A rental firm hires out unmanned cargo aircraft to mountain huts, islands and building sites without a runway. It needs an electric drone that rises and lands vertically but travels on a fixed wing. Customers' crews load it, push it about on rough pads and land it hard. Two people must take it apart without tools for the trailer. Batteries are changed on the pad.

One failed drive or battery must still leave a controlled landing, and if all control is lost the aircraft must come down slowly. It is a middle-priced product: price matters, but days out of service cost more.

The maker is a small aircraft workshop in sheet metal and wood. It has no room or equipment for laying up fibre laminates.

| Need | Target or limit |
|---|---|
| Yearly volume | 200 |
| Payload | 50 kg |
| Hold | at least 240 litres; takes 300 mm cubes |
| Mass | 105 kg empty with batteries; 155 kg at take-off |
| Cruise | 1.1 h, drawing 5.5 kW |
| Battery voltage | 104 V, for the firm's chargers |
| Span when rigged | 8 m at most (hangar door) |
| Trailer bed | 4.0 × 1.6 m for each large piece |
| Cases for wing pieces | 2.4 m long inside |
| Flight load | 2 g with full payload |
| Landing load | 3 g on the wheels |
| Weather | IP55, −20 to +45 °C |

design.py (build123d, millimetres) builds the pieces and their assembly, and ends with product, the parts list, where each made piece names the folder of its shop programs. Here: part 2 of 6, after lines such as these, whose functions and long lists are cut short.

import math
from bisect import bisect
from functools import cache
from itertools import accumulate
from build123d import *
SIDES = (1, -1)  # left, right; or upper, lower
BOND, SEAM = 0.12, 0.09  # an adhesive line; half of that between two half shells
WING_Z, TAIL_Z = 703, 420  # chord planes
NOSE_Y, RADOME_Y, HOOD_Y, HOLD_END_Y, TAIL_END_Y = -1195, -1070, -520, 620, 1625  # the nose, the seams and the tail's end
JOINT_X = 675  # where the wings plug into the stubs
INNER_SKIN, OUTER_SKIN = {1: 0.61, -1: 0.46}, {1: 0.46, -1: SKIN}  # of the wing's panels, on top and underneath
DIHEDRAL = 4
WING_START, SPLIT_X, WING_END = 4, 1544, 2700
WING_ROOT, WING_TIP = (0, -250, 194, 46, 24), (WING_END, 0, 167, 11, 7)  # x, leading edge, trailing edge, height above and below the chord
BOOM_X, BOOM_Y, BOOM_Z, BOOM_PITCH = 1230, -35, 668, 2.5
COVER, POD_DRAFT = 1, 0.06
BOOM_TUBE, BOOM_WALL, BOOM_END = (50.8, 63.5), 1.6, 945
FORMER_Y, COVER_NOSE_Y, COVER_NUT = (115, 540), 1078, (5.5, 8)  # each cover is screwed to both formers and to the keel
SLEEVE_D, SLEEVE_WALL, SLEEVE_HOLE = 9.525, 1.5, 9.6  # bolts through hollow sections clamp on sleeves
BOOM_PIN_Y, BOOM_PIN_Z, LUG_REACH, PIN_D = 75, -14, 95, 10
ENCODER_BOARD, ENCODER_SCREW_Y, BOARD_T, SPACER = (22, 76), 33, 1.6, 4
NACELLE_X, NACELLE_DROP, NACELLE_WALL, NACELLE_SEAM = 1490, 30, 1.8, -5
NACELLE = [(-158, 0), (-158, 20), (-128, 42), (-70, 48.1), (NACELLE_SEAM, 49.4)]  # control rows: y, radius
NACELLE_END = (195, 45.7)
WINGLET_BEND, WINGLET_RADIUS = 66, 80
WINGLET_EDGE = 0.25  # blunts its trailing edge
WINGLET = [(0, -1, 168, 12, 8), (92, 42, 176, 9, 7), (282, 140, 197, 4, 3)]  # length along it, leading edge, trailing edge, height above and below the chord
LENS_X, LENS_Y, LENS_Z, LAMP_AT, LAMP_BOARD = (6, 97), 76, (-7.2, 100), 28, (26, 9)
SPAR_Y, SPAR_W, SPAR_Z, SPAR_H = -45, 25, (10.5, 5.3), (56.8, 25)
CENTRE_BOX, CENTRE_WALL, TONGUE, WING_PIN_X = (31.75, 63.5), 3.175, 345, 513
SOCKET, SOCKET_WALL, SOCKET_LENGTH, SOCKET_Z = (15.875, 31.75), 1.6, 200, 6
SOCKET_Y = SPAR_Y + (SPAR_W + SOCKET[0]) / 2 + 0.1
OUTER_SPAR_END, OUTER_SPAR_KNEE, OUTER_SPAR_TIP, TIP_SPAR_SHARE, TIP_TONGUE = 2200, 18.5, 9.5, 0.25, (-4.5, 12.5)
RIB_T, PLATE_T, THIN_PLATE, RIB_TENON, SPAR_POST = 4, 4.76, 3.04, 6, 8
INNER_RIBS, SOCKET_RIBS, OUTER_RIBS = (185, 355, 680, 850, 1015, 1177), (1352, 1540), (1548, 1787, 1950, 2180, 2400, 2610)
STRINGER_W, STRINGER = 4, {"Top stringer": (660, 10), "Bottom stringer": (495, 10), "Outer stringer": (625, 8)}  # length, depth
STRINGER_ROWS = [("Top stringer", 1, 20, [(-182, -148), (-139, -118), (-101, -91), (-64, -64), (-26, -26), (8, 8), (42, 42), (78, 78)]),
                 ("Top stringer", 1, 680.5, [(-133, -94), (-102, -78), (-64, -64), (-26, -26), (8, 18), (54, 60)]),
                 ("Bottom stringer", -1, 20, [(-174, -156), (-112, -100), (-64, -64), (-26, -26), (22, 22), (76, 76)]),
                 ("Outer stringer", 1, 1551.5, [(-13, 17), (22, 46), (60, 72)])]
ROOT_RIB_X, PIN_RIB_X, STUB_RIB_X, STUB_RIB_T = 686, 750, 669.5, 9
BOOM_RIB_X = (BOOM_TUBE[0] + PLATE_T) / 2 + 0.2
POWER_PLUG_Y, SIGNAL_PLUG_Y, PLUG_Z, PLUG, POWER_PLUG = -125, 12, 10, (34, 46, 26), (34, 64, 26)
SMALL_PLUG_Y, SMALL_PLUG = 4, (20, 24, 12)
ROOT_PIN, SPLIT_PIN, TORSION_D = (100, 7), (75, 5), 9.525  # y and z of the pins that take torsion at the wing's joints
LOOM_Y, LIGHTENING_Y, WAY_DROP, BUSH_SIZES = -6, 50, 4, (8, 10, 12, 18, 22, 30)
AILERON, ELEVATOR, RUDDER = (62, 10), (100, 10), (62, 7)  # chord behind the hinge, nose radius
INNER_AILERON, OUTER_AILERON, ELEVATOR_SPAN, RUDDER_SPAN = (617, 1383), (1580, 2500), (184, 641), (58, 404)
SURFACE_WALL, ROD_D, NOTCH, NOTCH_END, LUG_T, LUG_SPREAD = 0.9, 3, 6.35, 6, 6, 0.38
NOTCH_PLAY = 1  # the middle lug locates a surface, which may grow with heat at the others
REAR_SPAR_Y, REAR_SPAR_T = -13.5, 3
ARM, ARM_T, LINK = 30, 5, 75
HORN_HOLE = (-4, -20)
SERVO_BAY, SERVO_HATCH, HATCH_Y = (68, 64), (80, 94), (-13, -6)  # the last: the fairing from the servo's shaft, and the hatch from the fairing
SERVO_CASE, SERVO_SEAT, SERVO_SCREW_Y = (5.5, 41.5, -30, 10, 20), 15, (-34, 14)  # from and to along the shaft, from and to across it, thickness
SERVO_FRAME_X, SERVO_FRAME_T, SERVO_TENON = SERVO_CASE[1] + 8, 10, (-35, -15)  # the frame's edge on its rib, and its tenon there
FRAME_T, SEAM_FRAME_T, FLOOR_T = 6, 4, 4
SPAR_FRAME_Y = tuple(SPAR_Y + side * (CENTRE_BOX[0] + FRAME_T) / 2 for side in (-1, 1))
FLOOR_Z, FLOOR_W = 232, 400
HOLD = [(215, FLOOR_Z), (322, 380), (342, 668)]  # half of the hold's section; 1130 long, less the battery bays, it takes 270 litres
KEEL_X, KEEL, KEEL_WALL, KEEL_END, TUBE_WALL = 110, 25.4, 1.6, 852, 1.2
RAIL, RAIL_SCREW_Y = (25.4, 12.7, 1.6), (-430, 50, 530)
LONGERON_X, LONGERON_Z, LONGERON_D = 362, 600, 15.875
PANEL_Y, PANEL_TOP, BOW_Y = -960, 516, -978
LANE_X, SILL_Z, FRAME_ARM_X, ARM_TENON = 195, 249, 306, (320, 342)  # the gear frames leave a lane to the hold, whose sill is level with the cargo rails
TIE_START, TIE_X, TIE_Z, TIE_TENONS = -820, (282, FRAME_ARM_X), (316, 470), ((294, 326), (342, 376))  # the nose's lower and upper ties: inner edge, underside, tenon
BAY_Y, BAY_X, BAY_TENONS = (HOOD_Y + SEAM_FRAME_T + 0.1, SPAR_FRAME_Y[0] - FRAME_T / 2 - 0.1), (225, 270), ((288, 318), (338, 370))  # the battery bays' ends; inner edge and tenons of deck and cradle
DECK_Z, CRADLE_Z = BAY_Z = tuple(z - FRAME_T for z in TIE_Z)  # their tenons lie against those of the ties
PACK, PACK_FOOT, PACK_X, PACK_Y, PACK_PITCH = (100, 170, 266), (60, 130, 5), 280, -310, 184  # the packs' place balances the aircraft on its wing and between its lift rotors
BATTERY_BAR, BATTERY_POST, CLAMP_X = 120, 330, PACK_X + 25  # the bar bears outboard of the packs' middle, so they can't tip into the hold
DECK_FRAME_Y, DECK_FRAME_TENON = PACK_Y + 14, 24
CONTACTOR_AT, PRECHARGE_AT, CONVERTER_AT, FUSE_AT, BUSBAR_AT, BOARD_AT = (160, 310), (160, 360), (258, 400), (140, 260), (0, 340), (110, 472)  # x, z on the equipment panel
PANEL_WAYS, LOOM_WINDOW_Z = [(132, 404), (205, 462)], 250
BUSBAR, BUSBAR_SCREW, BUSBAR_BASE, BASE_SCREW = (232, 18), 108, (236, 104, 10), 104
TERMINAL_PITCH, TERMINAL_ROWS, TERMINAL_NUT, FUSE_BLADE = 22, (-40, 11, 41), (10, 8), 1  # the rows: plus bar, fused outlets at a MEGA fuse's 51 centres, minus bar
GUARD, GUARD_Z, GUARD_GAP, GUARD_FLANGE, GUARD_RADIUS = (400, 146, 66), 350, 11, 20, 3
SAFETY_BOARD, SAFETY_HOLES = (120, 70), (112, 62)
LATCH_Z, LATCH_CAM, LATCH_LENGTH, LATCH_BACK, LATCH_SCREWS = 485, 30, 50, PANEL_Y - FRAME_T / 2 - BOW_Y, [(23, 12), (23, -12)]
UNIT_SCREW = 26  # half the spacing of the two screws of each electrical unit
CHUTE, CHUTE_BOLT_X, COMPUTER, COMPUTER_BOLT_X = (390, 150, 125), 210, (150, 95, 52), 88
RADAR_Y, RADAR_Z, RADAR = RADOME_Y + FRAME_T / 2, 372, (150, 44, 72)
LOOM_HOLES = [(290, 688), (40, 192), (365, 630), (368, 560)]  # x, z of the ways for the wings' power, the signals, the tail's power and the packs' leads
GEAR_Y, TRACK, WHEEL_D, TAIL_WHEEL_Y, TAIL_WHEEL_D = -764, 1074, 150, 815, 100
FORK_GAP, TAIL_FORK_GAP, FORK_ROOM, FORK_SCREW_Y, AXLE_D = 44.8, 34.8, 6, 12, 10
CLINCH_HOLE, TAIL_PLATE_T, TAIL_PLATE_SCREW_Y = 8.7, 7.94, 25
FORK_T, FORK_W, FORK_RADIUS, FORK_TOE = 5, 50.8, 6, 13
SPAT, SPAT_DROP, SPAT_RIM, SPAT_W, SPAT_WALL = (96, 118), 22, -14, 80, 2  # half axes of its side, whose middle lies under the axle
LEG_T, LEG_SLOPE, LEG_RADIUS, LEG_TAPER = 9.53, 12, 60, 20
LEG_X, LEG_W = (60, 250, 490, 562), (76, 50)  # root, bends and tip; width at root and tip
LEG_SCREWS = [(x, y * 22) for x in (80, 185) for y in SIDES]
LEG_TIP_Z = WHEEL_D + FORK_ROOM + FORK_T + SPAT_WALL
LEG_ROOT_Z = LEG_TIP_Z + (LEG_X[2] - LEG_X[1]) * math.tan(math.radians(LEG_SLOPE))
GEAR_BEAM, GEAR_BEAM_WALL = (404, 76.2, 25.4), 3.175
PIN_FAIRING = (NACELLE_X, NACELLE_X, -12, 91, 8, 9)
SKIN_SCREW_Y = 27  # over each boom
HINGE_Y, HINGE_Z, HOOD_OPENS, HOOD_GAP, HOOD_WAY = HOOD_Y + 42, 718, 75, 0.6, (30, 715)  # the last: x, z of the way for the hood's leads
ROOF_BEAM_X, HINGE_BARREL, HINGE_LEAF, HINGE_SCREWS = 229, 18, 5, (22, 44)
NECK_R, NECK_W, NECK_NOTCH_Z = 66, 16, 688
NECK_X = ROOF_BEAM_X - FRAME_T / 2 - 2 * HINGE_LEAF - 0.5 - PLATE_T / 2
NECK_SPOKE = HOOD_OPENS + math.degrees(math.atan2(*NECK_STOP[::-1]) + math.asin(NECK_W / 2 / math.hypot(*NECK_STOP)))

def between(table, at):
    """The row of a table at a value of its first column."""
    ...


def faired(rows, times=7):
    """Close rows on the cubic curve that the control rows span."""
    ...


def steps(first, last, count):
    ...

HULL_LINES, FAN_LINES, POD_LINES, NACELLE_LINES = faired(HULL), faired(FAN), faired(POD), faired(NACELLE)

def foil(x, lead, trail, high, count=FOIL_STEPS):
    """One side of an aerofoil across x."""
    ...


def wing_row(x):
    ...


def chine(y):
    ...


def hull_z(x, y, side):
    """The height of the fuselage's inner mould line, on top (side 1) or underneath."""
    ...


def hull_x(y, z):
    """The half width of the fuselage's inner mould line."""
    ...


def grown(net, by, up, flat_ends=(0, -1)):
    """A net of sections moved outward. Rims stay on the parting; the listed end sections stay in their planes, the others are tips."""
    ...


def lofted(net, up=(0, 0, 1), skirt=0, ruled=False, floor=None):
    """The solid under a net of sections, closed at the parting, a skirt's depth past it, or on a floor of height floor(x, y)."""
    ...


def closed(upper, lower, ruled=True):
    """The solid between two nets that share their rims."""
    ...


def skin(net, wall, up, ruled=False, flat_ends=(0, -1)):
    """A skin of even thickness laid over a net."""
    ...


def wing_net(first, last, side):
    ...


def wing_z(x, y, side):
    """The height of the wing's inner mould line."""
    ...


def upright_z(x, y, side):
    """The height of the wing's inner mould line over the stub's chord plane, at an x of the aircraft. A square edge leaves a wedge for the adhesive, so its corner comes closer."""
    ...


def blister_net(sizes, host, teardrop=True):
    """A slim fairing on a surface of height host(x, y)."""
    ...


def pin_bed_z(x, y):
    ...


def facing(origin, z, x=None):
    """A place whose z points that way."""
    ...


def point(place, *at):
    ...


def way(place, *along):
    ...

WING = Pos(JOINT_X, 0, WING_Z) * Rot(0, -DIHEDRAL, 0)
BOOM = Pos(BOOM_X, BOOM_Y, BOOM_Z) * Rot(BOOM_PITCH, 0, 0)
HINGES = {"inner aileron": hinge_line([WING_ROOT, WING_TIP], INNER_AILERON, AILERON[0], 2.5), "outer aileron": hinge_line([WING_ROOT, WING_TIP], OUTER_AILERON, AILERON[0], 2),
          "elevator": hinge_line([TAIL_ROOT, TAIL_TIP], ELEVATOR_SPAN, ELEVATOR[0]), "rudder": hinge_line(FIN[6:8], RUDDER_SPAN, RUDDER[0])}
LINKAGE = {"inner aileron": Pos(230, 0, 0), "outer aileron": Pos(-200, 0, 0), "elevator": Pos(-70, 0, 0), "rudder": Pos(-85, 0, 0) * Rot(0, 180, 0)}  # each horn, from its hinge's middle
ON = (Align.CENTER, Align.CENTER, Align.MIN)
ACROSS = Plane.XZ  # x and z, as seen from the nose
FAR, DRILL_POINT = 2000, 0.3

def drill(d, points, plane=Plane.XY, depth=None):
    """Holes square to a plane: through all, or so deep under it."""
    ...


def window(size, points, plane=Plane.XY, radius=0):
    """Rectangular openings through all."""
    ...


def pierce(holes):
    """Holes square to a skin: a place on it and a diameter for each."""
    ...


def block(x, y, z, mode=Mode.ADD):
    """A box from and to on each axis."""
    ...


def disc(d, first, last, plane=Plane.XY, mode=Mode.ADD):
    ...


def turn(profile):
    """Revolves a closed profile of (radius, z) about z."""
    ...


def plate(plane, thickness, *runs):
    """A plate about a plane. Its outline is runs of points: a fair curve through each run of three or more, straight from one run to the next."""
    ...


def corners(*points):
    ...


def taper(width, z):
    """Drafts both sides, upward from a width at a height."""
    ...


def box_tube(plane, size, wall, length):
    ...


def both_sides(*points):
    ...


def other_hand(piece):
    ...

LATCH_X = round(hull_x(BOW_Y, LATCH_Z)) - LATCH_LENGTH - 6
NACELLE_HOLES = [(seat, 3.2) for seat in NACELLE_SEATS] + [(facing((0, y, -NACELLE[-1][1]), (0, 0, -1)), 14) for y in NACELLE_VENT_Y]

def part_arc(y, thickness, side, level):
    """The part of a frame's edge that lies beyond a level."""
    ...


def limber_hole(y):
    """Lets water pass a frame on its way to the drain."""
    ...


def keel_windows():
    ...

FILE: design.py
def gear_frame(y):
    """A sill across the nose, with an arm up each side of the shell to the upper tie."""
    low, high = TIE_Z
    arm = [(ARM_TENON[1], high), *((x, high + FRAME_T) for x in ARM_TENON[::-1]), (ARM_TENON[0], high), (FRAME_ARM_X, high), (FRAME_ARM_X, low)]
    half = [*arm, (LANE_X, low), (LANE_X, SILL_Z)]
    with BuildPart() as frame:
        plate(ACROSS, FRAME_T, part_arc(y, FRAME_T, -1, half[0][1]), *corners(*half, *[(-x, z) for x, z in half[::-1]]))
        drill(14, both_sides((LOOM_HOLES[1][0], 208)), ACROSS)
        drill(50, both_sides((245, 274)), ACROSS)
        if y > GEAR_Y:
            keel_windows()
        limber_hole(y)
    return frame.part


GEAR_FRAME_Y = tuple(GEAR_Y + side * ((GEAR_BEAM[1] + FRAME_T) / 2 + 0.1) for side in (-1, 1))


def make_front_gear_frame():
    return gear_frame(GEAR_FRAME_Y[0])


def make_rear_gear_frame():
    return gear_frame(GEAR_FRAME_Y[1])


def make_deck_frame():
    """Passes under the cargo floor, and bears each battery deck between its two packs."""
    tenon = [(PACK_X + side * DECK_FRAME_TENON / 2, z) for side in SIDES for z in (DECK_Z, DECK_Z + FRAME_T - 0.5)[::side]]
    half = [*tenon, (BAY_X[0], DECK_Z), HOLD[0]]
    with BuildPart() as frame:
        plate(ACROSS, FRAME_T, part_arc(DECK_FRAME_Y, FRAME_T, -1, DECK_Z), *corners(*half, *[(-x, z) for x, z in half[::-1]]))
        drill(16, both_sides(LOOM_HOLES[1]), ACROSS)
        drill(50, both_sides((258, 266)), ACROSS)
        keel_windows()
        limber_hole(DECK_FRAME_Y)
    return frame.part


def make_radar_frame():
    with BuildPart() as frame:
        plate(ACROSS, FRAME_T, part_arc(RADAR_Y, FRAME_T, -1, round(chine(RADOME_Y)) - 25))
        drill(4.5, both_sides((UNIT_SCREW, RADAR_Z)), ACROSS)
        drill(16, [(0, RADAR_Z)], ACROSS)
        window((160, 110), both_sides((135, RADAR_Z + 12)), ACROSS, 45)
        limber_hole(RADAR_Y)
    return frame.part


# piece, x and z, turn, half the spacing of its two screws
PANEL_UNITS = [(piece, at, turned, UNIT_SCREW) for piece, left, turned in (("Contactor", CONTACTOR_AT, 0), ("Precharge relay", PRECHARGE_AT, 0), ("Converter fuse", FUSE_AT, 0), ("Converter", CONVERTER_AT, 90)) for at in both_sides(left)]
PANEL_UNITS += [("Busbar base", BUSBAR_AT, 0, BASE_SCREW)]
BOARD_HOLES = [(x * SAFETY_HOLES[0] / 2, z * SAFETY_HOLES[1] / 2) for x in SIDES for z in SIDES]
BOARD_SCREWS, GUARD_SCREW = both_sides(*((BOARD_AT[0] + x, BOARD_AT[1] + z) for x, z in BOARD_HOLES)), GUARD[0] / 2 + GUARD_FLANGE - 8


def unit_screws(at, turned, half):
    return [tuple(point(Pos(*at) * Rot(0, 0, turned), side * half, 0, 0))[:2] for side in SIDES]


def make_equipment_panel():
    with BuildPart() as panel:
        plate(ACROSS, FRAME_T, part_arc(PANEL_Y, FRAME_T, -1, PANEL_TOP))
        drill(4.5, [p for unit in PANEL_UNITS for p in unit_screws(*unit[1:])] + both_sides((GUARD_SCREW, GUARD_Z), *((LATCH_X + x, LATCH_Z + z) for x, z in LATCH_SCREWS)), ACROSS)
        drill(3.4, BOARD_SCREWS, ACROSS)
        drill(10, both_sides(*PANEL_WAYS), ACROSS)
        window((7, 42), both_sides((LATCH_X, LATCH_Z - 12)), ACROSS, 3)  # for the latches' cams
        window((76, 56), [(0, BOARD_AT[1] - 4)], ACROSS, 20)
        window((130, 26), [(0, LOOM_WINDOW_Z)], ACROSS, 12)
        window((16, 30), both_sides((hull_x(PANEL_Y, PANEL_TOP), PANEL_TOP)), ACROSS)  # for the hood's seal
        limber_hole(PANEL_Y)
    return panel.part


def make_hood_bow():
    """Stiffens the hood. A latch's cam stands upright on the toe of each finger, so a pull on the hood can't turn it."""
    level, toe = round(chine(BOW_Y)) + 30, LATCH_Z - LATCH_CAM - 0.3
    finger = [(LATCH_X + x, z) for x, z in ((-6, level), (-6, toe), (8, toe), (8, toe - 16), (-26, toe - 16), (-36, level))]
    with BuildPart() as bow:
        plate(ACROSS, FRAME_T, part_arc(BOW_Y, FRAME_T, 1, level), *corners(*finger, *[(-x, z) for x, z in finger[::-1]]))
        window((130, 30), both_sides((100, level + 32)), ACROSS, 14)
    return bow.part


def roof_edge(x, first, last):
    """The upper edge of a plywood beam that runs fore and aft under the roof."""
    return [(y, hull_z(x + FRAME_T / 2, y, 1) - BOND / 2) for y in steps(first, last, 24)]


def make_roof_beam():
    first, last = HOOD_Y + SEAM_FRAME_T + 0.1, SPAR_FRAME_Y[0] - FRAME_T / 2 - 0.1
    with BuildPart() as beam:
        plate(Plane.YZ, FRAME_T, roof_edge(ROOF_BEAM_X, first, last), *corners((last, HINGE_Z), (first, HOLD[-1][1])))
        drill(HINGE_BARREL + 0.3, [(HINGE_Y, HINGE_Z)], Plane.YZ)
        drill(4.5, [(HINGE_Y + y, HINGE_Z) for y in HINGE_SCREWS], Plane.YZ)
    return beam.part


HOOD_RIB_X = NECK_X + (PLATE_T + FRAME_T) / 2 + BOND


def make_hood_rib():
    edge = roof_edge(HOOD_RIB_X, BOW_Y + FRAME_T / 2 + 0.1, HOOD_Y - 12)
    with BuildPart() as rib:
        plate(Plane.YZ, FRAME_T, edge, [(y, z - depth) for (y, z), depth in zip(edge, steps(22, 46, 24))][::-1])
    return rib.part


def make_gooseneck():
    """About the pivot: it reaches under the frames to the hood's rib."""
    outer, spoke = NECK_R + NECK_W / 2, Rot(0, 0, 180 + NECK_SPOKE)
    with BuildPart() as neck:
        with BuildSketch(Plane.YZ):
            Polygon((0, 0), (-200, -10), (-200, -200), tuple(point(spoke, 250, 0, 0))[:2], align=None)
            Circle(outer - NECK_W, mode=Mode.SUBTRACT)
            with Locations(spoke * Pos(outer / 2, 0)):
                Rectangle(outer + NECK_W, NECK_W)
            Circle(outer, mode=Mode.INTERSECT)
            Polygon((-60, -3), (-150, -19), (-150, -37), (-60, -28), align=None)
        extrude(amount=PLATE_T / 2, both=True)
        drill(4.5, [tuple(point(spoke, r, 0, 0))[:2] for r in HINGE_SCREWS], Plane.YZ)
    return neck.part


def sleeve(length):
    with BuildPart() as tube:
        disc(SLEEVE_D, -length, 0)
        drill(SLEEVE_D - 2 * SLEEVE_WALL, [(0, 0)])
    return tube.part


def make_spar_sleeve():
    return sleeve(CENTRE_BOX[0] + 2 * FRAME_T)


def make_boom_sleeve():
    return sleeve(BOOM_TUBE[0])


def make_centre_spar():
    with BuildPart() as spar:
        box_tube(Plane.YZ, CENTRE_BOX, CENTRE_WALL, 2 * (JOINT_X - 1))
        drill(SLEEVE_HOLE, both_sides((CHUTE_BOLT_X, 0), (COMPUTER_BOLT_X, 0)), ACROSS)
        drill(25, both_sides((22, 0), (160, 0), (255, 0), (295, 0)), ACROSS)
        drill(PIN_D + 0.1, both_sides((WING_PIN_X, 0)), depth=CENTRE_BOX[1])
    return spar.part


KEEL_START = GEAR_FRAME_Y[1] - FRAME_T / 2 + 0.3
FLOOR_Y, FLOOR_LENGTH = (HOOD_Y + HOLD_END_Y) / 2, HOLD_END_Y - HOOD_Y - 10


def make_keel_beam():
    """Runs from the gear beam to the tail wheel."""
    with BuildPart() as beam:
        box_tube(ACROSS.offset(-(KEEL_START + KEEL_END) / 2), (KEEL, KEEL), KEEL_WALL, KEEL_END - KEEL_START)
        drill(3.2, [(0, y) for y in RAIL_SCREW_Y], Plane.XY.offset(KEEL / 2), 5)
        drill(3.2, [(0, TAIL_WHEEL_Y + side * TAIL_PLATE_SCREW_Y) for side in SIDES], depth=KEEL)
    return beam.part


def make_longeron():
    with BuildPart() as tube:
        disc(LONGERON_D, 0, SPAR_FRAME_Y[1] - HOOD_Y + 20)
        drill(LONGERON_D - 2 * TUBE_WALL, [(0, 0)])
    return tube.part


def make_cargo_floor():
    with BuildPart() as floor:
        with BuildSketch():
            RectangleRounded(FLOOR_W, FLOOR_LENGTH, 12)
        extrude(amount=FLOOR_T)
        drill(5, both_sides(*((KEEL_X, y - FLOOR_Y) for y in RAIL_SCREW_Y)))
        window((12, 40), both_sides(*((FLOOR_W / 2 - 25, y) for y in steps(-450, 450, 3))), radius=5)  # for lashing straps
        window((130, 110), [(0, y) for y in steps(-455, 455, 6)], radius=30)
    return floor.part


def make_cargo_rail():
    wide, high, wall = RAIL
    with BuildPart() as rail:
        Box(wide, FLOOR_LENGTH - 40, high, align=ON)
        block((wall - wide / 2, wide / 2 - wall), (-FAR, FAR), (wall, FAR), Mode.SUBTRACT)
        drill(4.8, [(0, y - FLOOR_Y) for y in RAIL_SCREW_Y])
    return rail.part


def nose_tie(level):
    """Bonded along the nose's shell and tenoned through both frames of the hold's mouth, it is a longeron of the nose."""
    inner, tenon, end = TIE_X[level], TIE_TENONS[level], HOOD_Y - SEAM_FRAME_T - 0.1
    edge = [(hull_x(y, TIE_Z[level]) - BOND / 2, y) for y in steps(TIE_START, end, 16)]
    plate(Plane.XY, FRAME_T, edge, *corners((tenon[1], end), *((x, HOOD_Y + SEAM_FRAME_T) for x in tenon[::-1]), (tenon[0], end), (inner, end), (inner, TIE_START)))


def make_lower_nose_tie():
    with BuildPart() as tie:
        nose_tie(0)
        window((80, FRAME_T + 0.2), [(FRAME_ARM_X + 39.9, y) for y in GEAR_FRAME_Y])
    return tie.part


def make_upper_nose_tie():
    with BuildPart() as tie:
        nose_tie(1)
        window((ARM_TENON[1] - ARM_TENON[0] + 0.2, FRAME_T + 0.2), [(sum(ARM_TENON) / 2, y) for y in GEAR_FRAME_Y])
        window((36, 126), [(346, HOOD_Y - 90)], radius=16)
    return tie.part


PACKS = [(PACK_X, PACK_Y - side * PACK_PITCH / 2) for side in SIDES]


def bay_shelf(level):
    """Bonded along the belly's shell, and tenoned through both frames of the hold's mouth and through the front spar frame."""
    inner, (near, far), (first, last) = BAY_X[level], BAY_TENONS[level], BAY_Y
    edge = [(hull_x(y, BAY_Z[level]) - BOND / 2, y) for y in steps(first, last, 16)]
    end = lambda y, tip: [(far, y), (far, tip), (near, tip), (near, y), (inner, y)]
    plate(Plane.XY, FRAME_T, edge, *corners(*end(last, SPAR_FRAME_Y[0] + FRAME_T / 2), *end(first, HOOD_Y - SEAM_FRAME_T)[::-1]))
    drill(6.4, [(CLAMP_X, PACK_Y)])


def make_battery_deck():
    with BuildPart() as deck:
        bay_shelf(0)
        window((PACK_FOOT[0] + 0.6, PACK_FOOT[1] + 0.6), PACKS, radius=4)
        window((DECK_FRAME_TENON + 0.2, FRAME_T + 0.2), [(PACK_X, DECK_FRAME_Y)])
    return deck.part


def make_battery_cradle():
    """Its pockets are open to the hold: a pack slides in over the deck, and its foot drops into the deck's window."""
    with BuildPart() as cradle:
        bay_shelf(1)
        window((PACK[0] + 0.6, PACK[1] + 0.6), PACKS, radius=8)
        window((24, 130), [(360, y) for _, y in PACKS], radius=11)
        window((80, 32), [(326, BAY_Y[1] - 32)], radius=15)
        chamfer(cradle.edges().filter_by(Axis.Z).group_by(Axis.X)[0], 3)
    return cradle.part


def make_battery_bar():
    with BuildPart() as bar:
        box_tube(Plane.YZ, (KEEL, KEEL), TUBE_WALL, BATTERY_BAR)
        drill(6.6, [(0, 0)])
    return bar.part


TERMINALS = [k * TERMINAL_PITCH for k in range(-4, 5)]
FUSED = TERMINALS[1:-1]


def make_busbar_base():
    """It insulates the bars and keeps the terminals' nuts from turning; no joint is clamped through it."""
    plus, outlet, minus = TERMINAL_ROWS
    with BuildPart() as base:
        with BuildSketch():
            RectangleRounded(*BUSBAR_BASE[:2], 6)
            with Locations(*[(x, y) for y in TERMINAL_ROWS for x in (FUSED if y == outlet else TERMINALS)]):
                RegularPolygon(TERMINAL_NUT[0] / 2 + 0.1, 6, major_radius=False, mode=Mode.SUBTRACT)
        extrude(amount=BUSBAR_BASE[2])
        window((8 * TERMINAL_PITCH, 26), [(0, (plus + outlet) / 2)], radius=5)
        drill(4, both_sides((BASE_SCREW, 0), (BUSBAR_SCREW, plus), (BUSBAR_SCREW, minus)))
    return base.part


def make_busbar_guard():
    """A hood over bars, fuses and contactors. The gap under its long sides passes the leads, but no finger."""
    (long, wide, deep), bend = GUARD, GUARD_RADIUS + COVER
    foot, wall = long / 2 + GUARD_FLANGE, long / 2 - COVER
    with BuildPart() as guard:
        with BuildSketch(ACROSS) as hat:
            Polygon((0, deep - COVER), (wall, deep - COVER), (wall, 0), (foot, 0), (foot, COVER), (long / 2, COVER), (long / 2, deep), (0, deep), align=None)
            for corner, radius in (((wall, deep - COVER), GUARD_RADIUS), ((wall, 0), bend), ((long / 2, COVER), GUARD_RADIUS), ((long / 2, deep), bend)):
                fillet(hat.vertices().sort_by_distance(corner)[0], radius)
            mirror(about=Plane.YZ)
        extrude(amount=wide / 2 - bend, both=True)
        with BuildSketch(Plane.YZ):
            RectangleRounded(wide, 2 * deep, bend)
            RectangleRounded(wide - 2 * COVER, 2 * (deep - COVER), GUARD_RADIUS, mode=Mode.SUBTRACT)
            split(bisect_by=Plane.ZX.offset(GUARD_GAP))
        extrude(amount=long / 2 - bend - 1, both=True)
        drill(5, both_sides((GUARD_SCREW, 0)))
    return guard.part


def make_busbar():
    """Each terminal takes two M6 ring lugs to DIN 46234 at most."""
    with BuildPart() as bar:
        with BuildSketch():
            RectangleRounded(*BUSBAR, 3)
        extrude(amount=THIN_PLATE)
        drill(4.5, both_sides((BUSBAR_SCREW, 0)))
        drill(6.4, [(x, 0) for x in TERMINALS])
    return bar.part

def make_safety_board():
    with BuildPart() as board:
        Box(*SAFETY_BOARD, BOARD_T, align=ON)
        drill(3.2, BOARD_HOLES)
    return board.part


# ================================================================ landing gear
def make_gear_beam():
    with BuildPart() as beam:
        box_tube(Plane.YZ, GEAR_BEAM[1:], GEAR_BEAM_WALL, GEAR_BEAM[0])
        drill(6.6, both_sides(*LEG_SCREWS))
        drill(12, both_sides(*LEG_SCREWS), Plane.XY.offset(GEAR_BEAM[2] / 2), 8)  # for the screws' heads
    return beam.part


def make_gear_leg():
    root, knee, ankle, tip = LEG_X
    rise, shift = LEG_ROOT_Z - LEG_TIP_Z, LEG_T * math.tan(math.radians(LEG_SLOPE / 2))
    with BuildPart() as leg:
        with BuildSketch(ACROSS) as edge:
            Polygon((root, rise), (knee, rise), (ankle, 0), (tip, 0), (tip, LEG_T), (ankle + shift, LEG_T), (knee + shift, rise + LEG_T), (root, rise + LEG_T), align=None)
            for x, radius in ((knee, LEG_RADIUS), (knee + shift, LEG_RADIUS + LEG_T), (ankle, LEG_RADIUS + LEG_T), (ankle + shift, LEG_RADIUS)):
                fillet(edge.vertices().sort_by(lambda v: abs(v.X - x))[0], radius)
        extrude(amount=LEG_W[0], both=True)
        with BuildSketch():
            side = [(root, LEG_W[0] / 2), (knee + LEG_TAPER, LEG_W[0] / 2), (ankle - LEG_TAPER, LEG_W[1] / 2), (tip, LEG_W[1] / 2)]
            Polygon(*[(x, -y) for x, y in side], *side[::-1], align=None)
        extrude(amount=FAR, both=True, mode=Mode.INTERSECT)
        drill(6, LEG_SCREWS)
        drill(6.6, [(TRACK / 2, side * FORK_SCREW_Y) for side in SIDES])
    return leg.part


def fork(wheel_d, gap, screw_hole):
    """A U of flat bar about the axle."""
    top, half = wheel_d / 2 + FORK_ROOM, gap / 2
    with BuildPart() as yoke:
        with BuildSketch(ACROSS):
            for grow, mode in ((FORK_T, Mode.ADD), (0, Mode.SUBTRACT)):
                RectangleRounded(gap + 2 * grow, 2 * (top + grow), FORK_RADIUS + grow, mode=mode)
        extrude(amount=FORK_W / 2, both=True)
        split(bisect_by=Plane.XY.offset(-FORK_TOE))
        drill(8.3, [(0, 0)], Plane.YZ)
        drill(AXLE_D + 0.3, [(0, 0)], Plane.YZ.offset(2 * half), 2 * half)
        drill(screw_hole, [(0, side * FORK_SCREW_Y) for side in SIDES])
    return yoke.part


def make_main_fork():
    return fork(WHEEL_D, FORK_GAP, CLINCH_HOLE)


def make_tail_fork():
    return fork(TAIL_WHEEL_D, TAIL_FORK_GAP, 6.6)


def spat_body(wall=0):
    with BuildPart(mode=Mode.PRIVATE) as body:
        with BuildSketch(Plane.YZ):
            with Locations((0, -SPAT_DROP)):
                Ellipse(SPAT[1] - wall, SPAT[0] - wall, rotation=-90)
        extrude(amount=SPAT_W, both=True)
        taper(SPAT_W - 2 * wall, -SPAT_DROP)
        fillet(body.edges().filter_by(lambda e: e.center().Z > 0 and abs(e.center().X) > 1), 20 - wall)
        block((-FAR, FAR), (-FAR, FAR), (SPAT_RIM - wall, LEG_TIP_Z - WHEEL_D / 2 - wall), Mode.INTERSECT)
    return body.part


def make_wheel_spat():
    with BuildPart() as spat:
        add(spat_body())
        add(spat_body(SPAT_WALL), mode=Mode.SUBTRACT)
        drill(7, [(0, side * FORK_SCREW_Y) for side in SIDES])
    return spat.part


POST_Z, POST_TOP, POST = TAIL_WHEEL_D + FORK_ROOM + FORK_T, FLOOR_Z - KEEL - TAIL_PLATE_T, (22.225, 38.1)


def make_tail_wheel_post():
    with BuildPart() as post:
        Box(*POST, POST_TOP - POST_Z, align=ON)
        for end in (Plane.XY.offset(POST_TOP - POST_Z), Plane((0, 0, 0), (1, 0, 0), (0, 0, -1))):
            drill(6, [(0, side * FORK_SCREW_Y) for side in SIDES], end, 19)
    return post.part


def make_tail_wheel_plate():
    with BuildPart() as bridge:
        with BuildSketch():
            RectangleRounded(2 * KEEL_X + KEEL, 2 * TAIL_PLATE_SCREW_Y + 16, 5)
        extrude(amount=TAIL_PLATE_T)
        drill(6.6, [(0, side * FORK_SCREW_Y) for side in SIDES])
        drill(4.8, both_sides(*((KEEL_X, side * TAIL_PLATE_SCREW_Y) for side in SIDES)))
    return bridge.part


# ================================================================ wings
def surface_bay(name, radius):
    """Opens a skin for a control surface."""
    hinge, length, _ = HINGES[name]
    window((length + 4, 200), [(0, 100 - 0.85 * radius)], Plane(hinge), 3.5)


def servo_bay(name, place=Location()):
    window(SERVO_BAY, [(0, sum(SERVO_SCREW_Y) / 2 - LINK)], Plane(place * HINGES[name][0] * LINKAGE[name]), 6)


BOOM_SPAN = (BOOM_X - JOINT_X) / math.cos(math.radians(DIHEDRAL)) - 1.5


def loom(x, y=LOOM_Y):
    """A point on a cable's way along the wing, under the stringers."""
    return x, y, (wing_z(x, y, 1) + wing_z(x, y, -1)) / 2 - WAY_DROP * (x < SOCKET_RIBS[0])


def nose_way(x):
    """The power cables' way ahead of the spar."""
    return loom(x, (wing_row(x)[1] + SPAR_Y - SPAR_W / 2) / 2 + 6)


@cache
def stringers():
    """Piece, skin and place of each stringer, whose x runs outward along its bonded face."""
    laid = []
    for piece, side, start, ends in STRINGER_ROWS:
        length = STRINGER[piece][0]
        for first, last in ends:
            on_skin = lambda t, beside=0: Vector(x := start + t * length, y := first + t * (last - first) + beside, wing_z(x, y, side))
            run = on_skin(1) - on_skin(0)
            normal = run.cross(on_skin(0.5, 1) - on_skin(0.5, -1)).normalized() * side
            lowest = min(normal.dot(on_skin(t, k * STRINGER_W / 2) - on_skin(0)) for t in steps(0, 1, 10) for k in SIDES)
            laid.append((piece, side, facing(on_skin(0), normal, run) * Pos(0, 0, lowest - BOND / 2)))
    return laid


def stringer(piece):
    """Spruce, which springs to the skin as it is bonded, but is drawn straight"""
    length, deep = STRINGER[piece]
    with BuildPart() as strip:
        block((0, length), (-STRINGER_W / 2, STRINGER_W / 2), (-deep / 2, deep / 2))
    return strip.part


def make_top_stringer():
    return stringer("Top stringer")


def make_bottom_stringer():
    return stringer("Bottom stringer")


def make_outer_stringer():
    return stringer("Outer stringer")


def stringer_notches(rib, thickness):
    """Notches a rib, whose place in the wing is given, for the stringers that cross it; two that butt share a notch."""
    notches = {}
    for piece, _, place in stringers():
        (length, deep), local = STRINGER[piece], rib.inverse() * place
        reach = -local.position.X / way(local, 1, 0, 0).X
        if -thickness / 2 < reach < length + thickness / 2:
            mouth, out = point(local, reach, 0, 0), way(local, 0, 0, 1)
            seat, foot = notches.setdefault((round(mouth.Y), out.Z > 0), (facing(mouth, (0, out.Y, out.Z)), []))
            foot += [point(seat.inverse() * local, reach + x * thickness / 2, y * STRINGER_W / 2, -deep) for x in SIDES for y in SIDES]
    for seat, foot in notches.values():
        _, ys, zs = zip(*foot)
        with Locations(seat * Pos(0, (min(ys) + max(ys)) / 2, min(zs) - BOND / 2)):
            Box(FAR, max(ys) - min(ys) + 0.15, -2 * min(zs), align=ON, mode=Mode.SUBTRACT)


def skin_screw_seat(side):
    """Under the top skin, against a boom rib: a screw there keeps the skin from peeling."""
    x = BOOM_X + side * (BOOM_RIB_X - (PLATE_T + COVER_NUT[0] + BOND) / 2)
    z = lambda y: WING_Z + upright_z(x, SKIN_SCREW_Y + y, 1)
    return facing((x, SKIN_SCREW_Y, z(0)), (0, z(-1) - z(1), 2)) * Rot(0, 0, 90)


SKIN_SCREW_HOLES = [(WING.inverse() * skin_screw_seat(side), 3.2) for side in SIDES]


@cache
def inner_wing_skin(side):
    with BuildPart() as panel:
        add(skin(wing_net(WING_START, SPLIT_X - 0.25, side), INNER_SKIN[side], (0, 0, side), True))
        surface_bay("inner aileron", AILERON[1])
        drill(11, [(NACELLE_X, SOCKET_Y)])
        if side > 0:
            pierce(SKIN_SCREW_HOLES)
        else:
            servo_bay("inner aileron")
            window((2 * BOOM_RIB_X + 12, 2 * LUG_REACH + 10), [(BOOM_SPAN, BOOM_Y - 2)], radius=4)
            window((40, 16), [(NACELLE_X - 10, nose_way(NACELLE_X)[1] + 4)], radius=7)
    return panel.part


@cache
def outer_wing_skin(side):
    with BuildPart() as panel:
        add(skin(wing_net(SPLIT_X + 0.25, WING_END - 0.2, side), OUTER_SKIN[side], (0, 0, side), True))
        surface_bay("outer aileron", AILERON[1])
        if side < 0:
            servo_bay("outer aileron")
    return panel.part


def make_left_inner_top_skin():
    return inner_wing_skin(1)


def make_left_inner_bottom_skin():
    return inner_wing_skin(-1)


def make_left_outer_top_skin():
    return outer_wing_skin(1)


def make_left_outer_bottom_skin():
    return outer_wing_skin(-1)


def make_right_inner_top_skin():
    return other_hand(inner_wing_skin(1))


def make_right_inner_bottom_skin():
    return other_hand(inner_wing_skin(-1))


def make_right_outer_top_skin():
    return other_hand(outer_wing_skin(1))


def make_right_outer_bottom_skin():
    return other_hand(outer_wing_skin(-1))


def spar_blank(stations, width, bays, cap, web):
    """A spar lying on its side, through stations of (x, middle, height), with a pocket in each bay, between caps of a thickness cap(x)."""
    def outline(rows, inset):
        return [(x, z - h / 2 + inset) for x, z, h in rows] + [(x, z + h / 2 - inset) for x, z, h in rows[::-1]]
    with BuildSketch(Plane.XY.offset(-width / 2)) as side:
        Polygon(*outline(stations, 0), align=None)
        chamfer(side.vertices().group_by(Axis.X)[0], 3)  # lead-in
    extrude(side.sketch, amount=width)
    with BuildSketch(Plane.XY.offset(web - width / 2)) as pockets:
        for bay in bays:
            Polygon(*outline([between(stations, x) for x in bay], cap(bay[0])), align=None)
        fillet(pockets.vertices(), 6 if width > 20 else 3.5)
    extrude(pockets.sketch, amount=width, mode=Mode.SUBTRACT)


WING_PIN_SEAT = facing((WING_PIN_X, SPAR_Y, WING_Z + SPAR_Z[0] - CENTRE_BOX[1] / 2), (0, 0, -1))
TONGUE_SEAT, TONGUE_HOLES = (WING * Pos(0, SPAR_Y, 0) * Rot(90, 0, 0)).inverse() * WING_PIN_SEAT * Pos(0, 0, (SPAR_H[0] - CENTRE_BOX[1]) / 2), ((PIN_D + 0.1, 9), (6, 29))


def make_main_spar():
    tongue, root = (point(WING.inverse(), x, 0, WING_Z + SPAR_Z[0]) for x in (JOINT_X - TONGUE, JOINT_X))
    ribs = sorted((*INNER_RIBS, SOCKET_RIBS[0], BOOM_SPAN - BOOM_RIB_X, BOOM_SPAN + BOOM_RIB_X))
    posts = [(tongue.X, 40), (TONGUE_SEAT.position.X + 1, 24), (0, 36), *((x, SPAR_POST) for x in ribs), (SPLIT_X, 24)]
    bays = [(a + wide / 2, b - next_wide / 2) for (a, wide), (b, next_wide) in zip(posts, posts[1:])]
    with BuildPart() as spar:
        spar_blank([(tongue.X, tongue.Z, SPAR_H[0]), (root.X, root.Z, SPAR_H[0]), (SPLIT_X - 1, SPAR_Z[1], SPAR_H[1])], SPAR_W, bays, lambda x: 4.5 if x < BOOM_SPAN else 4, 2.5)
        for d, depth in TONGUE_HOLES:
            drill(d, [(0, 0)], Plane(TONGUE_SEAT).offset(1), depth + 1)
            add(Solid.make_cone(0, d / 2, DRILL_POINT * d, Plane(TONGUE_SEAT).offset(-depth - DRILL_POINT * d)), mode=Mode.SUBTRACT)
    return spar.part


OUTER_SPAR_W, OUTER_SPAR_H = (size - 2 * SOCKET_WALL - 0.3 for size in SOCKET)
OUTER_SPAR = [(SPLIT_X - SOCKET_LENGTH + 4, SOCKET_Z, OUTER_SPAR_H), (SPLIT_X + 10, SOCKET_Z, OUTER_SPAR_H), (OUTER_RIBS[2], 3.7, OUTER_SPAR_KNEE), (OUTER_SPAR_END, 2, OUTER_SPAR_TIP)]


def make_outer_spar():
    with BuildPart() as spar:
        spar_blank(OUTER_SPAR, OUTER_SPAR_W, [(a + SPAR_POST / 2, b - SPAR_POST / 2) for a, b in zip((SPLIT_X + 72, OUTER_RIBS[1]), OUTER_RIBS[1:])], lambda x: 4.5, 2.5)
        drill(5, [(-NACELLE_X, 0)], Plane((0, SOCKET_Z + OUTER_SPAR_H / 2, 0), (-1, 0, 0), (0, 1, 0)), 20)
    return spar.part


SOCKET_X = SPLIT_X - 1 - SOCKET_LENGTH / 2


def make_spar_socket():
    with BuildPart() as socket:
        box_tube(Plane.YZ, SOCKET, SOCKET_WALL, SOCKET_LENGTH)
        drill(5.3, [(NACELLE_X - SOCKET_X, 0)], Plane.XY.offset(SOCKET[1] / 2), 5)
    return socket.part


LOCK_PIN_HEAD, LOCK_PIN_THREAD, LOCK_PIN_RELIEF, LOCK_PIN_UNDERCUT = (24, 7), 14, (4.5, 2), 9.4  # the end is M6
WING_GRIP, BOOM_GRIP, WING_PIN_NECK, BOOM_PIN_NECK = 12, 2 * BOOM_RIB_X + PLATE_T, 22, 11


def lock_pin_profile(grip, neck):
    """Radius and z from the tip to the head; the shank ends just short of its grip."""
    r, end = PIN_D / 2 - 0.02, 0.5 - round(grip, 1)
    tip = end - LOCK_PIN_THREAD
    return [(2.3, tip), (3, tip + 0.7), (3, end), (r - 1, end), (r, end + 1), (r, 0), (7, 0), (7, neck), (LOCK_PIN_HEAD[0] / 2, neck), (LOCK_PIN_HEAD[0] / 2, neck + LOCK_PIN_HEAD[1])]


def lock_pin(grip, neck):
    profile = lock_pin_profile(grip, neck)
    relief = (profile[2][1] - LOCK_PIN_RELIEF[1], profile[2][1])
    with BuildPart() as pin:
        turn([(0, profile[0][1]), *profile, (0, profile[-1][1])])
        disc(PIN_D, *relief, mode=Mode.SUBTRACT)
        disc(LOCK_PIN_RELIEF[0], *relief)
        disc(PIN_D + 1, -LOCK_PIN_RELIEF[1], 0, mode=Mode.SUBTRACT)
        disc(LOCK_PIN_UNDERCUT, -LOCK_PIN_RELIEF[1], 0)
    return pin.part


def lock_pin_thread(grip):
    tip = lock_pin_profile(grip, 0)[0][1]
    return [{"male": True, "d": 6, "pitch": 1, "from": [0, 0, tip], "to": [0, 0, tip + LOCK_PIN_THREAD - LOCK_PIN_RELIEF[1]]}]


def make_wing_lock_pin():
    """Goes up through the stub's underside and the centre spar's floor, and screws into the wing's tongue"""
    return lock_pin(WING_GRIP, WING_PIN_NECK)


def make_boom_lock_pin():
    return lock_pin(BOOM_GRIP, BOOM_PIN_NECK)


def rib_blank(height, x, thickness, first, last, plane=Plane.YZ):
    """A rib across x between two skins of height(x, y, side), from first to last in y."""
    def edge(side):
        ys = [first + (last - first) * t ** 1.6 for t in steps(0, 1, 18)]
        return [(y, side * (min(side * height(x + d * thickness / 2, y + e * BOND, side) for d in SIDES for e in SIDES) - BOND)) for y in ys]
    plate(plane, thickness, edge(1), edge(-1)[::-1])


def rear_spar_face(name, x, thickness):
    """The y at which a rib at x meets the rear spar."""
    hinge, _, sweep = HINGES[name]
    face = point(hinge, 0, REAR_SPAR_Y - REAR_SPAR_T / 2 - 0.1, 0)
    return min(face.Y + (x + d * thickness / 2 - face.X) * math.tan(math.radians(sweep)) for d in SIDES)


def cable_ways(x):
    """Diameter, y and z of each cable way through a wing rib."""
    size = lambda y, share: min(BUSH_SIZES, key=lambda d: abs(d - share * (wing_z(x, y, 1) - wing_z(x, y, -1))))
    ways = [(size(y := nose_way(x)[1], 0.53), y)] * (x < SPLIT_X) + [(10, LOOM_Y)] * (x < OUTER_RIBS[2]) + [(size(LIGHTENING_Y, 0.42), LIGHTENING_Y)]
    return [(d, *loom(x, y)[1:]) for d, y in ways]


def wing_ways(x, lift=0):
    for d, y, z in cable_ways(x):
        drill(d, [(y, z + lift)], Plane.YZ)


def main_spar_at(x):
    return between([(0, SPAR_Z[0], SPAR_H[0]), (SPLIT_X - 1, SPAR_Z[1], SPAR_H[1])], x)[1:]


def rib_tenon(name, x, thickness, lift=0):
    """Its mortise in the rear spar sets the rib's place along the wing."""
    face, z = rear_spar_face(name, x, thickness), HINGES[name][0].position.Z + lift
    block((-thickness / 2, thickness / 2), (face - 1, face + REAR_SPAR_T), (z - RIB_TENON / 2, z + RIB_TENON / 2))


def servo_mortise(plane, y=0, z=0):
    """For a servo's frame; y and z are its shaft's."""
    window((SERVO_TENON[1] - SERVO_TENON[0] + 0.4, SERVO_FRAME_T + 0.2), [(y + sum(SERVO_TENON) / 2, z)], plane)


def tip_spar_y(x):
    _, lead, trail, *_ = wing_row(x)
    return lead + TIP_SPAR_SHARE * (trail - lead)


def rib_thickness(x):
    """The ribs that pass a moment from one spar to the next are of 7075, the others of plywood; two rows of stringers end in a thicker one."""
    return THIN_PLATE if x in (*SOCKET_RIBS, OUTER_RIBS[0], *OUTER_RIBS[2:4]) else FRAME_T if x == INNER_RIBS[2] else RIB_T


TENONED = {"inner aileron": (*INNER_RIBS, SOCKET_RIBS[0]), "outer aileron": OUTER_RIBS[1:-1]}


def wing_rib(x):
    name, thickness = "inner aileron" if x < SPLIT_X else "outer aileron", rib_thickness(x)
    with BuildPart() as rib:
        rib_blank(wing_z, x, thickness, wing_row(x)[1] + 3 if x < OUTER_SPAR_END else tip_spar_y(x + thickness / 2) + PLATE_T / 2 + 0.03, rear_spar_face(name, x, thickness))
        stringer_notches(Pos(x, 0, 0), thickness)
        if x in TENONED[name]:
            rib_tenon(name, x, thickness)
        if x in (INNER_RIBS[-1], OUTER_RIBS[1]):
            servo_mortise(Plane.YZ, *tuple(point(HINGES[name][0] * LINKAGE[name], -SERVO_FRAME_X, -LINK, 0))[1:])
        if x < SPLIT_X:
            z, high = main_spar_at(x)
            window((SPAR_W + 0.3, high + 0.4), [(SPAR_Y, z)], Plane.YZ)
        elif x < OUTER_SPAR_END:
            _, z, high = between(OUTER_SPAR, x)
            window((OUTER_SPAR_W + 0.3, high + 0.4), [(SOCKET_Y, z)], Plane.YZ)
        if x in SOCKET_RIBS:
            window((SOCKET[0] + 0.3, SOCKET[1] + 0.3), [(SOCKET_Y, SOCKET_Z)], Plane.YZ)
        if x in OUTER_RIBS[2:4]:
            window((PLATE_T + 0.4, TIP_TONGUE[1] - TIP_TONGUE[0] + 0.2), [(tip_spar_y(x), sum(TIP_TONGUE) / 2)], Plane.YZ)
        if abs(x - SPLIT_X) < 10:
            window((SMALL_PLUG[1] + 0.3, SMALL_PLUG[2] + 0.3), [(SMALL_PLUG_Y, SOCKET_Z)], Plane.YZ)
            drill(TORSION_D + 0.25, [SPLIT_PIN], Plane.YZ)
        else:
            wing_ways(x)
    return rib.part


def make_root_bay_rib():
    return wing_rib(INNER_RIBS[0])


def make_wing_rib_1():
    return wing_rib(INNER_RIBS[1])


def make_splice_rib():
    return wing_rib(INNER_RIBS[2])


def make_wing_rib_2():
    return wing_rib(INNER_RIBS[3])


def make_wing_rib_3():
    return wing_rib(INNER_RIBS[4])


def make_aileron_servo_rib():
    return wing_rib(INNER_RIBS[5])


def make_socket_rib():
    return wing_rib(SOCKET_RIBS[0])


def make_inner_joint_rib():
    return wing_rib(SOCKET_RIBS[1])


def make_outer_joint_rib():
    return wing_rib(OUTER_RIBS[0])


def make_wing_rib_4():
    return wing_rib(OUTER_RIBS[1])


def make_wing_rib_5():
    return wing_rib(OUTER_RIBS[2])


def make_wing_rib_6():
    return wing_rib(OUTER_RIBS[3])


def make_wing_rib_7():
    return wing_rib(OUTER_RIBS[4])


def make_wing_rib_8():
    return wing_rib(OUTER_RIBS[5])


def span_and_rise(x):
    return (x - JOINT_X) / math.cos(math.radians(DIHEDRAL)), (x - JOINT_X) * math.tan(math.radians(DIHEDRAL))


def upright_rib(x):
    """A rib that stands upright in the aircraft; gives its place along the wing and its rise."""
    span, lift = span_and_rise(x)
    rib_blank(upright_z, x, PLATE_T, wing_row(span)[1] + 3, rear_spar_face("inner aileron", span, 2 * PLATE_T))
    z, high = main_spar_at(span)
    window((SPAR_W + 0.3, high + 0.9), [(SPAR_Y, z + lift)], Plane.YZ)
    stringer_notches(WING.inverse() * Pos(x, 0, WING_Z), PLATE_T)
    return span, lift


WING_PLUGS = {POWER_PLUG_Y: ("Wing power", POWER_PLUG), SIGNAL_PLUG_Y: ("Wing", PLUG)}


def plug_windows(*ys):
    for y in ys:
        window([size + 0.3 for size in WING_PLUGS[y][1][1:]], [(y, PLUG_Z)], Plane.YZ)


def make_root_rib():
    with BuildPart() as rib:
        upright_rib(ROOT_RIB_X)
        plug_windows(POWER_PLUG_Y, SIGNAL_PLUG_Y)
        drill(TORSION_D + 0.25, [ROOT_PIN], Plane.YZ)
        drill(32, [(-190, 8)], Plane.YZ)
    return rib.part


def make_pin_rib():
    """Holds the outer end of the root's torsion pin."""
    span, rise = span_and_rise(PIN_RIB_X)
    with BuildPart() as rib:
        rib_blank(upright_z, PIN_RIB_X, FRAME_T, SPAR_Y + SPAR_W / 2 + 0.1, rear_spar_face("inner aileron", span, 2 * FRAME_T))
        drill(TORSION_D + 0.25, [ROOT_PIN], Plane.YZ)
        window((56, 22), [(SIGNAL_PLUG_Y + 2, rise + 5)], Plane.YZ, 8)
        stringer_notches(WING.inverse() * Pos(PIN_RIB_X, 0, WING_Z), FRAME_T)
    return rib.part


def make_front_stub_rib():
    with BuildPart() as rib:
        rib_blank(lambda x, y, side: hull_z(x, y, side) - WING_Z, STUB_RIB_X, STUB_RIB_T, WING_ROOT[1] + 12, SPAR_FRAME_Y[0] - FRAME_T / 2 - 0.1)
        plug_windows(POWER_PLUG_Y)
    return rib.part


def make_rear_stub_rib():
    with BuildPart() as rib:
        rib_blank(lambda x, y, side: hull_z(x, y, side) - WING_Z, STUB_RIB_X, STUB_RIB_T, SPAR_FRAME_Y[1] + FRAME_T / 2 + 0.1, WING_ROOT[2] - 25)
        plug_windows(SIGNAL_PLUG_Y)
        drill(TORSION_D + 0.25, [ROOT_PIN], Plane.YZ)
    return rib.part


def boom_rib(side):
    """A wing rib whose lug reaches down beside the boom's tube."""
    on_boom = lambda y, z: ((p := point(BOOM, 0, y, z)).Y, p.Z - WING_Z)
    with BuildPart() as rib:
        span, lift = upright_rib(BOOM_X + side * BOOM_RIB_X)
        with BuildSketch(Plane.YZ) as lug:
            Polygon(on_boom(-LUG_REACH, BOOM_PIN_Z - 14), on_boom(LUG_REACH, BOOM_PIN_Z - 14), on_boom(LUG_REACH, 62 + 2 * side), on_boom(10, 58 + 2 * side), on_boom(-30, 58 + 2 * side), on_boom(-LUG_REACH, 64 + 2 * side), align=None)
            fillet(lug.vertices().sort_by(Axis.Y)[:2], 14)
        extrude(amount=PLATE_T / 2, both=True)
        wing_ways(span, lift)
        rib_tenon("inner aileron", span, PLATE_T, lift)
        drill(PIN_D + 0.1, [on_boom(end * BOOM_PIN_Y, BOOM_PIN_Z) for end in SIDES], Plane.YZ)
        drill(44, [on_boom(end * 29, 6) for end in SIDES], Plane.YZ)
    return rib.part


def make_inner_boom_rib():
    return boom_rib(-1)


def make_outer_boom_rib():
    return boom_rib(1)


def web_blank(height, place, first, last, thickness):
    """A web on edge between two skins, along the x of a place."""
    def edge(side):
        depth = lambda x: min(side * height(p.X, p.Y, side) for d in SIDES for p in [point(place, x, d * thickness / 2, 0)])
        return [(x, side * (depth(x) - BOND) - place.position.Z) for x in steps(first, last, 8)]
    plate(ACROSS, thickness, edge(1), edge(-1)[::-1])


def lug_stations(name):
    return [k * round(LUG_SPREAD * HINGES[name][1]) for k in (-1, 0, 1)]


def rear_spar(name, height, first, last):
    with BuildPart() as spar:
        web_blank(height, HINGES[name][0] * Pos(0, REAR_SPAR_Y, 0), first, last, REAR_SPAR_T)
        window((LUG_T + 0.2, 5.2), [(x, 0) for x in lug_stations(name)], ACROSS)
        leaning = [(span_and_rise(BOOM_X + side * BOOM_RIB_X)[0] + 0.2, PLATE_T, 0.7) for side in SIDES if name == "inner aileron"]
        for x, thickness, play in [(x, rib_thickness(x), 0.2) for x in TENONED.get(name, ())] + leaning:
            window((thickness + play, RIB_TENON + play), [(point(HINGES[name][0].inverse(), x, rear_spar_face(name, x, 0), 0).X, 0)], ACROSS)
    return spar.part


def make_inner_rear_spar():
    return rear_spar("inner aileron", wing_z, WING_START + 4 - sum(INNER_AILERON) / 2, SPLIT_X - 2 - sum(INNER_AILERON) / 2)


def make_outer_rear_spar():
    return rear_spar("outer aileron", wing_z, SPLIT_X + 2 - sum(OUTER_AILERON) / 2, OUTER_RIBS[-1] + 2 - sum(OUTER_AILERON) / 2)


def winglet_place(along):
    """The section's place so far along the winglet, from the wing's end."""
    bent = min(along, WINGLET_RADIUS * math.radians(WINGLET_BEND))
    return Pos(0, 0, WINGLET_RADIUS) * Rot(0, -math.degrees(bent / WINGLET_RADIUS), 0) * Pos(along - bent, 0, -WINGLET_RADIUS)


@cache
def winglet_body():
    lines = faired(WINGLET)
    rows = [between(lines, along) for along in steps(0, WINGLET[-1][0], 14)]
    nets = [[[point(winglet_place(row[0]), 0, p.Y, p.Z + side * (WINGLET_EDGE * (k % 16 / 15) ** 4 - SEAM)) for k, p in enumerate(foil(0, row[1], row[2], row[3] if side > 0 else -row[4], 16))] for row in rows] for side in SIDES]
    return closed(*nets, ruled=False)


def lens_zone(gap):
    """What the lens takes out of the winglet's nose."""
    with BuildPart() as zone:
        block((LENS_X[0] - gap, 200), (-50, LENS_Y + gap), (-50, 200))
    return zone.part


LAMP = winglet_place(LAMP_AT) * Pos(0, LENS_Y + 0.1, 2) * Rot(90, 0, 0)


@cache
def make_left_winglet():
    with BuildPart() as winglet:
        add(winglet_body())
        add(lens_zone(0.2), mode=Mode.SUBTRACT)
        block((0, FAR), (0, WINGLET[-1][2] - 2), (-FAR, FAR), Mode.INTERSECT)  # lands on its sharp corners
        with BuildSketch(Plane.YZ):
            with BuildLine():
                edges = [[(y, wing_z(WING_END, y, side) - side * BOND) for y in steps(14, 110, 8)] for side in SIDES]
                for edge in edges:
                    Spline(*edge)
                for k in (0, -1):
                    Line(edges[0][k], edges[1][k])
            make_face()
        extrude(amount=24, dir=(-1, 0, 0))  # the spigot
        with Locations(Pos(0, LENS_Y + 8, 3) * Rot(0, -4, 0)):
            Box(2 * LAMP.position.X + 10, 18, 6, mode=Mode.SUBTRACT)  # the lamp's lead
    return winglet.part


def make_right_winglet():
    return other_hand(make_left_winglet())


@cache
def make_red_lens():
    with BuildPart() as lens:
        add(winglet_body())
        add(lens_zone(0), mode=Mode.INTERSECT)
        block((0, LENS_X[1]), (0, FAR), LENS_Z, Mode.INTERSECT)  # lands on its sharp corners
        with Locations(LAMP):
            Box(LAMP_BOARD[0] + 2, LAMP_BOARD[1] + 1.5, 12, mode=Mode.SUBTRACT)
    return lens.part


def make_green_lens():
    return other_hand(make_red_lens())


def make_red_lamp_board():
    with BuildPart() as board:
        Box(*LAMP_BOARD, BOARD_T, align=ON)
    return board.part


def make_green_lamp_board():
    return make_red_lamp_board()


def nacelle_nose_body(wall=0):
    rows = [Vector(r, y) for y, r in NACELLE_LINES[::32]]
    ways = [Vector(1, 0), *((b - a).normalized() for a, b in zip(rows, rows[2:])), Vector(0, 1)]
    line = [p - Vector(w.Y, -w.X) * wall for p, w in zip(rows, ways)]
    with BuildPart(mode=Mode.PRIVATE) as body:
        with BuildSketch(Plane((0, 0, 0), (0, 0, 1), (-1, 0, 0))):
            with BuildLine():
                Spline(*line)
                Polyline(line[-1], (0, NACELLE_SEAM), line[0])
            make_face()
        revolve(axis=Axis.Y)
    return body.part


def nacelle_tail_body(wall=0):
    return Solid.make_cone(NACELLE[-1][1] - wall, NACELLE_END[1] - wall, NACELLE_END[0] - NACELLE_SEAM - BOND, Plane.ZX.offset(NACELLE_SEAM + BOND))


def wing_at_nacelle():
    wing = closed(*(grown(wing_net(NACELLE_X - 80, NACELLE_X + 80, side), INNER_SKIN[side] + BOND, (0, 0, side)) for side in SIDES))
    return wing.moved(Pos(-NACELLE_X, 0, NACELLE_DROP))


def nacelle_shell(body):
    """A part of the nacelle about its own axis, cut to fit the wing."""
    with BuildPart(mode=Mode.PRIVATE) as shell:
        add(body())
        add(body(NACELLE_WALL), mode=Mode.SUBTRACT)
        add(wing_at_nacelle(), mode=Mode.SUBTRACT)
    return shell.part


@cache
def make_left_nacelle_nose():
    return nacelle_shell(nacelle_nose_body)


@cache
def make_left_nacelle_tail():
    with BuildPart() as shell:
        add(nacelle_shell(nacelle_tail_body))
        pierce(NACELLE_HOLES)
    return shell.part


def make_right_nacelle_nose():
    return other_hand(make_left_nacelle_nose())


def make_right_nacelle_tail():
    return other_hand(make_left_nacelle_tail())

@cache
def make_left_pin_fairing():
    with BuildPart() as fairing:
        add(lofted(blister_net(PIN_FAIRING, pin_bed_z)[2:-2], floor=pin_bed_z))
    return fairing.part


def make_right_pin_fairing():
    return other_hand(make_left_pin_fairing())


# ================================================================ control surfaces
def wedge_angle(section):
    return math.degrees(math.asin((section[1] - 0.8) / section[0]))


def surface_section(section):
    """A hollow profile on the yz plane: a round nose, a web with the hinge rod's bore, a wedge."""
    chord, radius = section
    slope = math.radians(wedge_angle(section))
    with BuildSketch(Plane.YZ) as profile:
        for r, end, mode in ((radius, chord, Mode.ADD), (radius - SURFACE_WALL, (radius - SURFACE_WALL - 0.6) / math.sin(slope), Mode.SUBTRACT)):
            touch, tip = (r * math.sin(slope), r * math.cos(slope)), (r - end * math.sin(slope)) / math.cos(slope)
            with BuildLine():
                ThreePointArc(touch, (-r, 0), (touch[0], -touch[1]))
                Polyline((touch[0], -touch[1]), (end, -tip), (end, tip), touch)
            make_face(mode=mode)
        Rectangle(1.2, 2 * radius - SURFACE_WALL)
        Circle(ROD_D / 2 + 1.2)
        Circle(ROD_D / 2 + 0.05, mode=Mode.SUBTRACT)
    return profile.sketch


def control_surface(name, section, mitre=0):
    length = HINGES[name][1]
    with BuildPart() as surface:
        extrude(surface_section(section), amount=length, both=True)
        with Locations(Rot(0, 0, -mitre)):
            Box(length * math.cos(math.radians(mitre)), FAR, FAR, mode=Mode.INTERSECT)
        with BuildSketch():
            with Locations((0, NOTCH_END - 15)):
                SlotCenterToCenter(30, NOTCH, rotation=90)
            with Locations(*[(x, NOTCH_END - 15) for x in lug_stations(name)[::2]]):
                RectangleRounded(NOTCH + 2 * NOTCH_PLAY, NOTCH + 30, NOTCH / 2)
        extrude(amount=FAR, both=True, mode=Mode.SUBTRACT)
    return surface.part


def make_inner_aileron():
    return control_surface("inner aileron", AILERON)


def make_outer_aileron():
    return control_surface("outer aileron", AILERON)


def make_elevator():
    return control_surface("elevator", ELEVATOR, HINGES["elevator"][2])


def make_rudder():
    return control_surface("rudder", RUDDER)


def hinge_rod(name):
    half = lug_stations(name)[-1] + 30
    with BuildPart() as rod:
        disc(ROD_D, -half, half, Plane.YZ)
    return rod.part


def make_inner_aileron_rod():
    return hinge_rod("inner aileron")


def make_outer_aileron_rod():
    return hinge_rod("outer aileron")


def make_elevator_rod():
    return hinge_rod("elevator")


def make_rudder_rod():
    return hinge_rod("rudder")


def make_hinge_lug():
    with BuildPart() as lug:
        with BuildSketch(Plane.YZ):
            Circle(4.5)
            Rectangle(-REAR_SPAR_Y - REAR_SPAR_T / 2, 9, align=(Align.MAX, Align.CENTER))
            Rectangle(-REAR_SPAR_Y + REAR_SPAR_T / 2, 5, align=(Align.MAX, Align.CENTER))
        extrude(amount=LUG_T / 2, both=True)
        drill(ROD_D + 0.2, [(0, 0)], Plane.YZ)
    return lug.part


def make_control_horn():
    """Lies on its side: x is aft, and the foot's bonded face is y = 0."""
    with BuildPart() as horn:
        with BuildSketch(Plane.XY.offset(-ARM_T / 2)) as blade:
            Polygon((1, 0), (1, -3), (HORN_HOLE[0] - 6.5, HORN_HOLE[1] - 4.5), (HORN_HOLE[0] + 3, HORN_HOLE[1] - 4.5), (30, -3), (30, 0), align=None)
            fillet(blade.vertices().group_by(Axis.Y)[0], 4)
        extrude(amount=ARM_T)
        block((1, 30), (-3, 0), (0, 12))
        drill(3, [HORN_HOLE])
    return horn.part
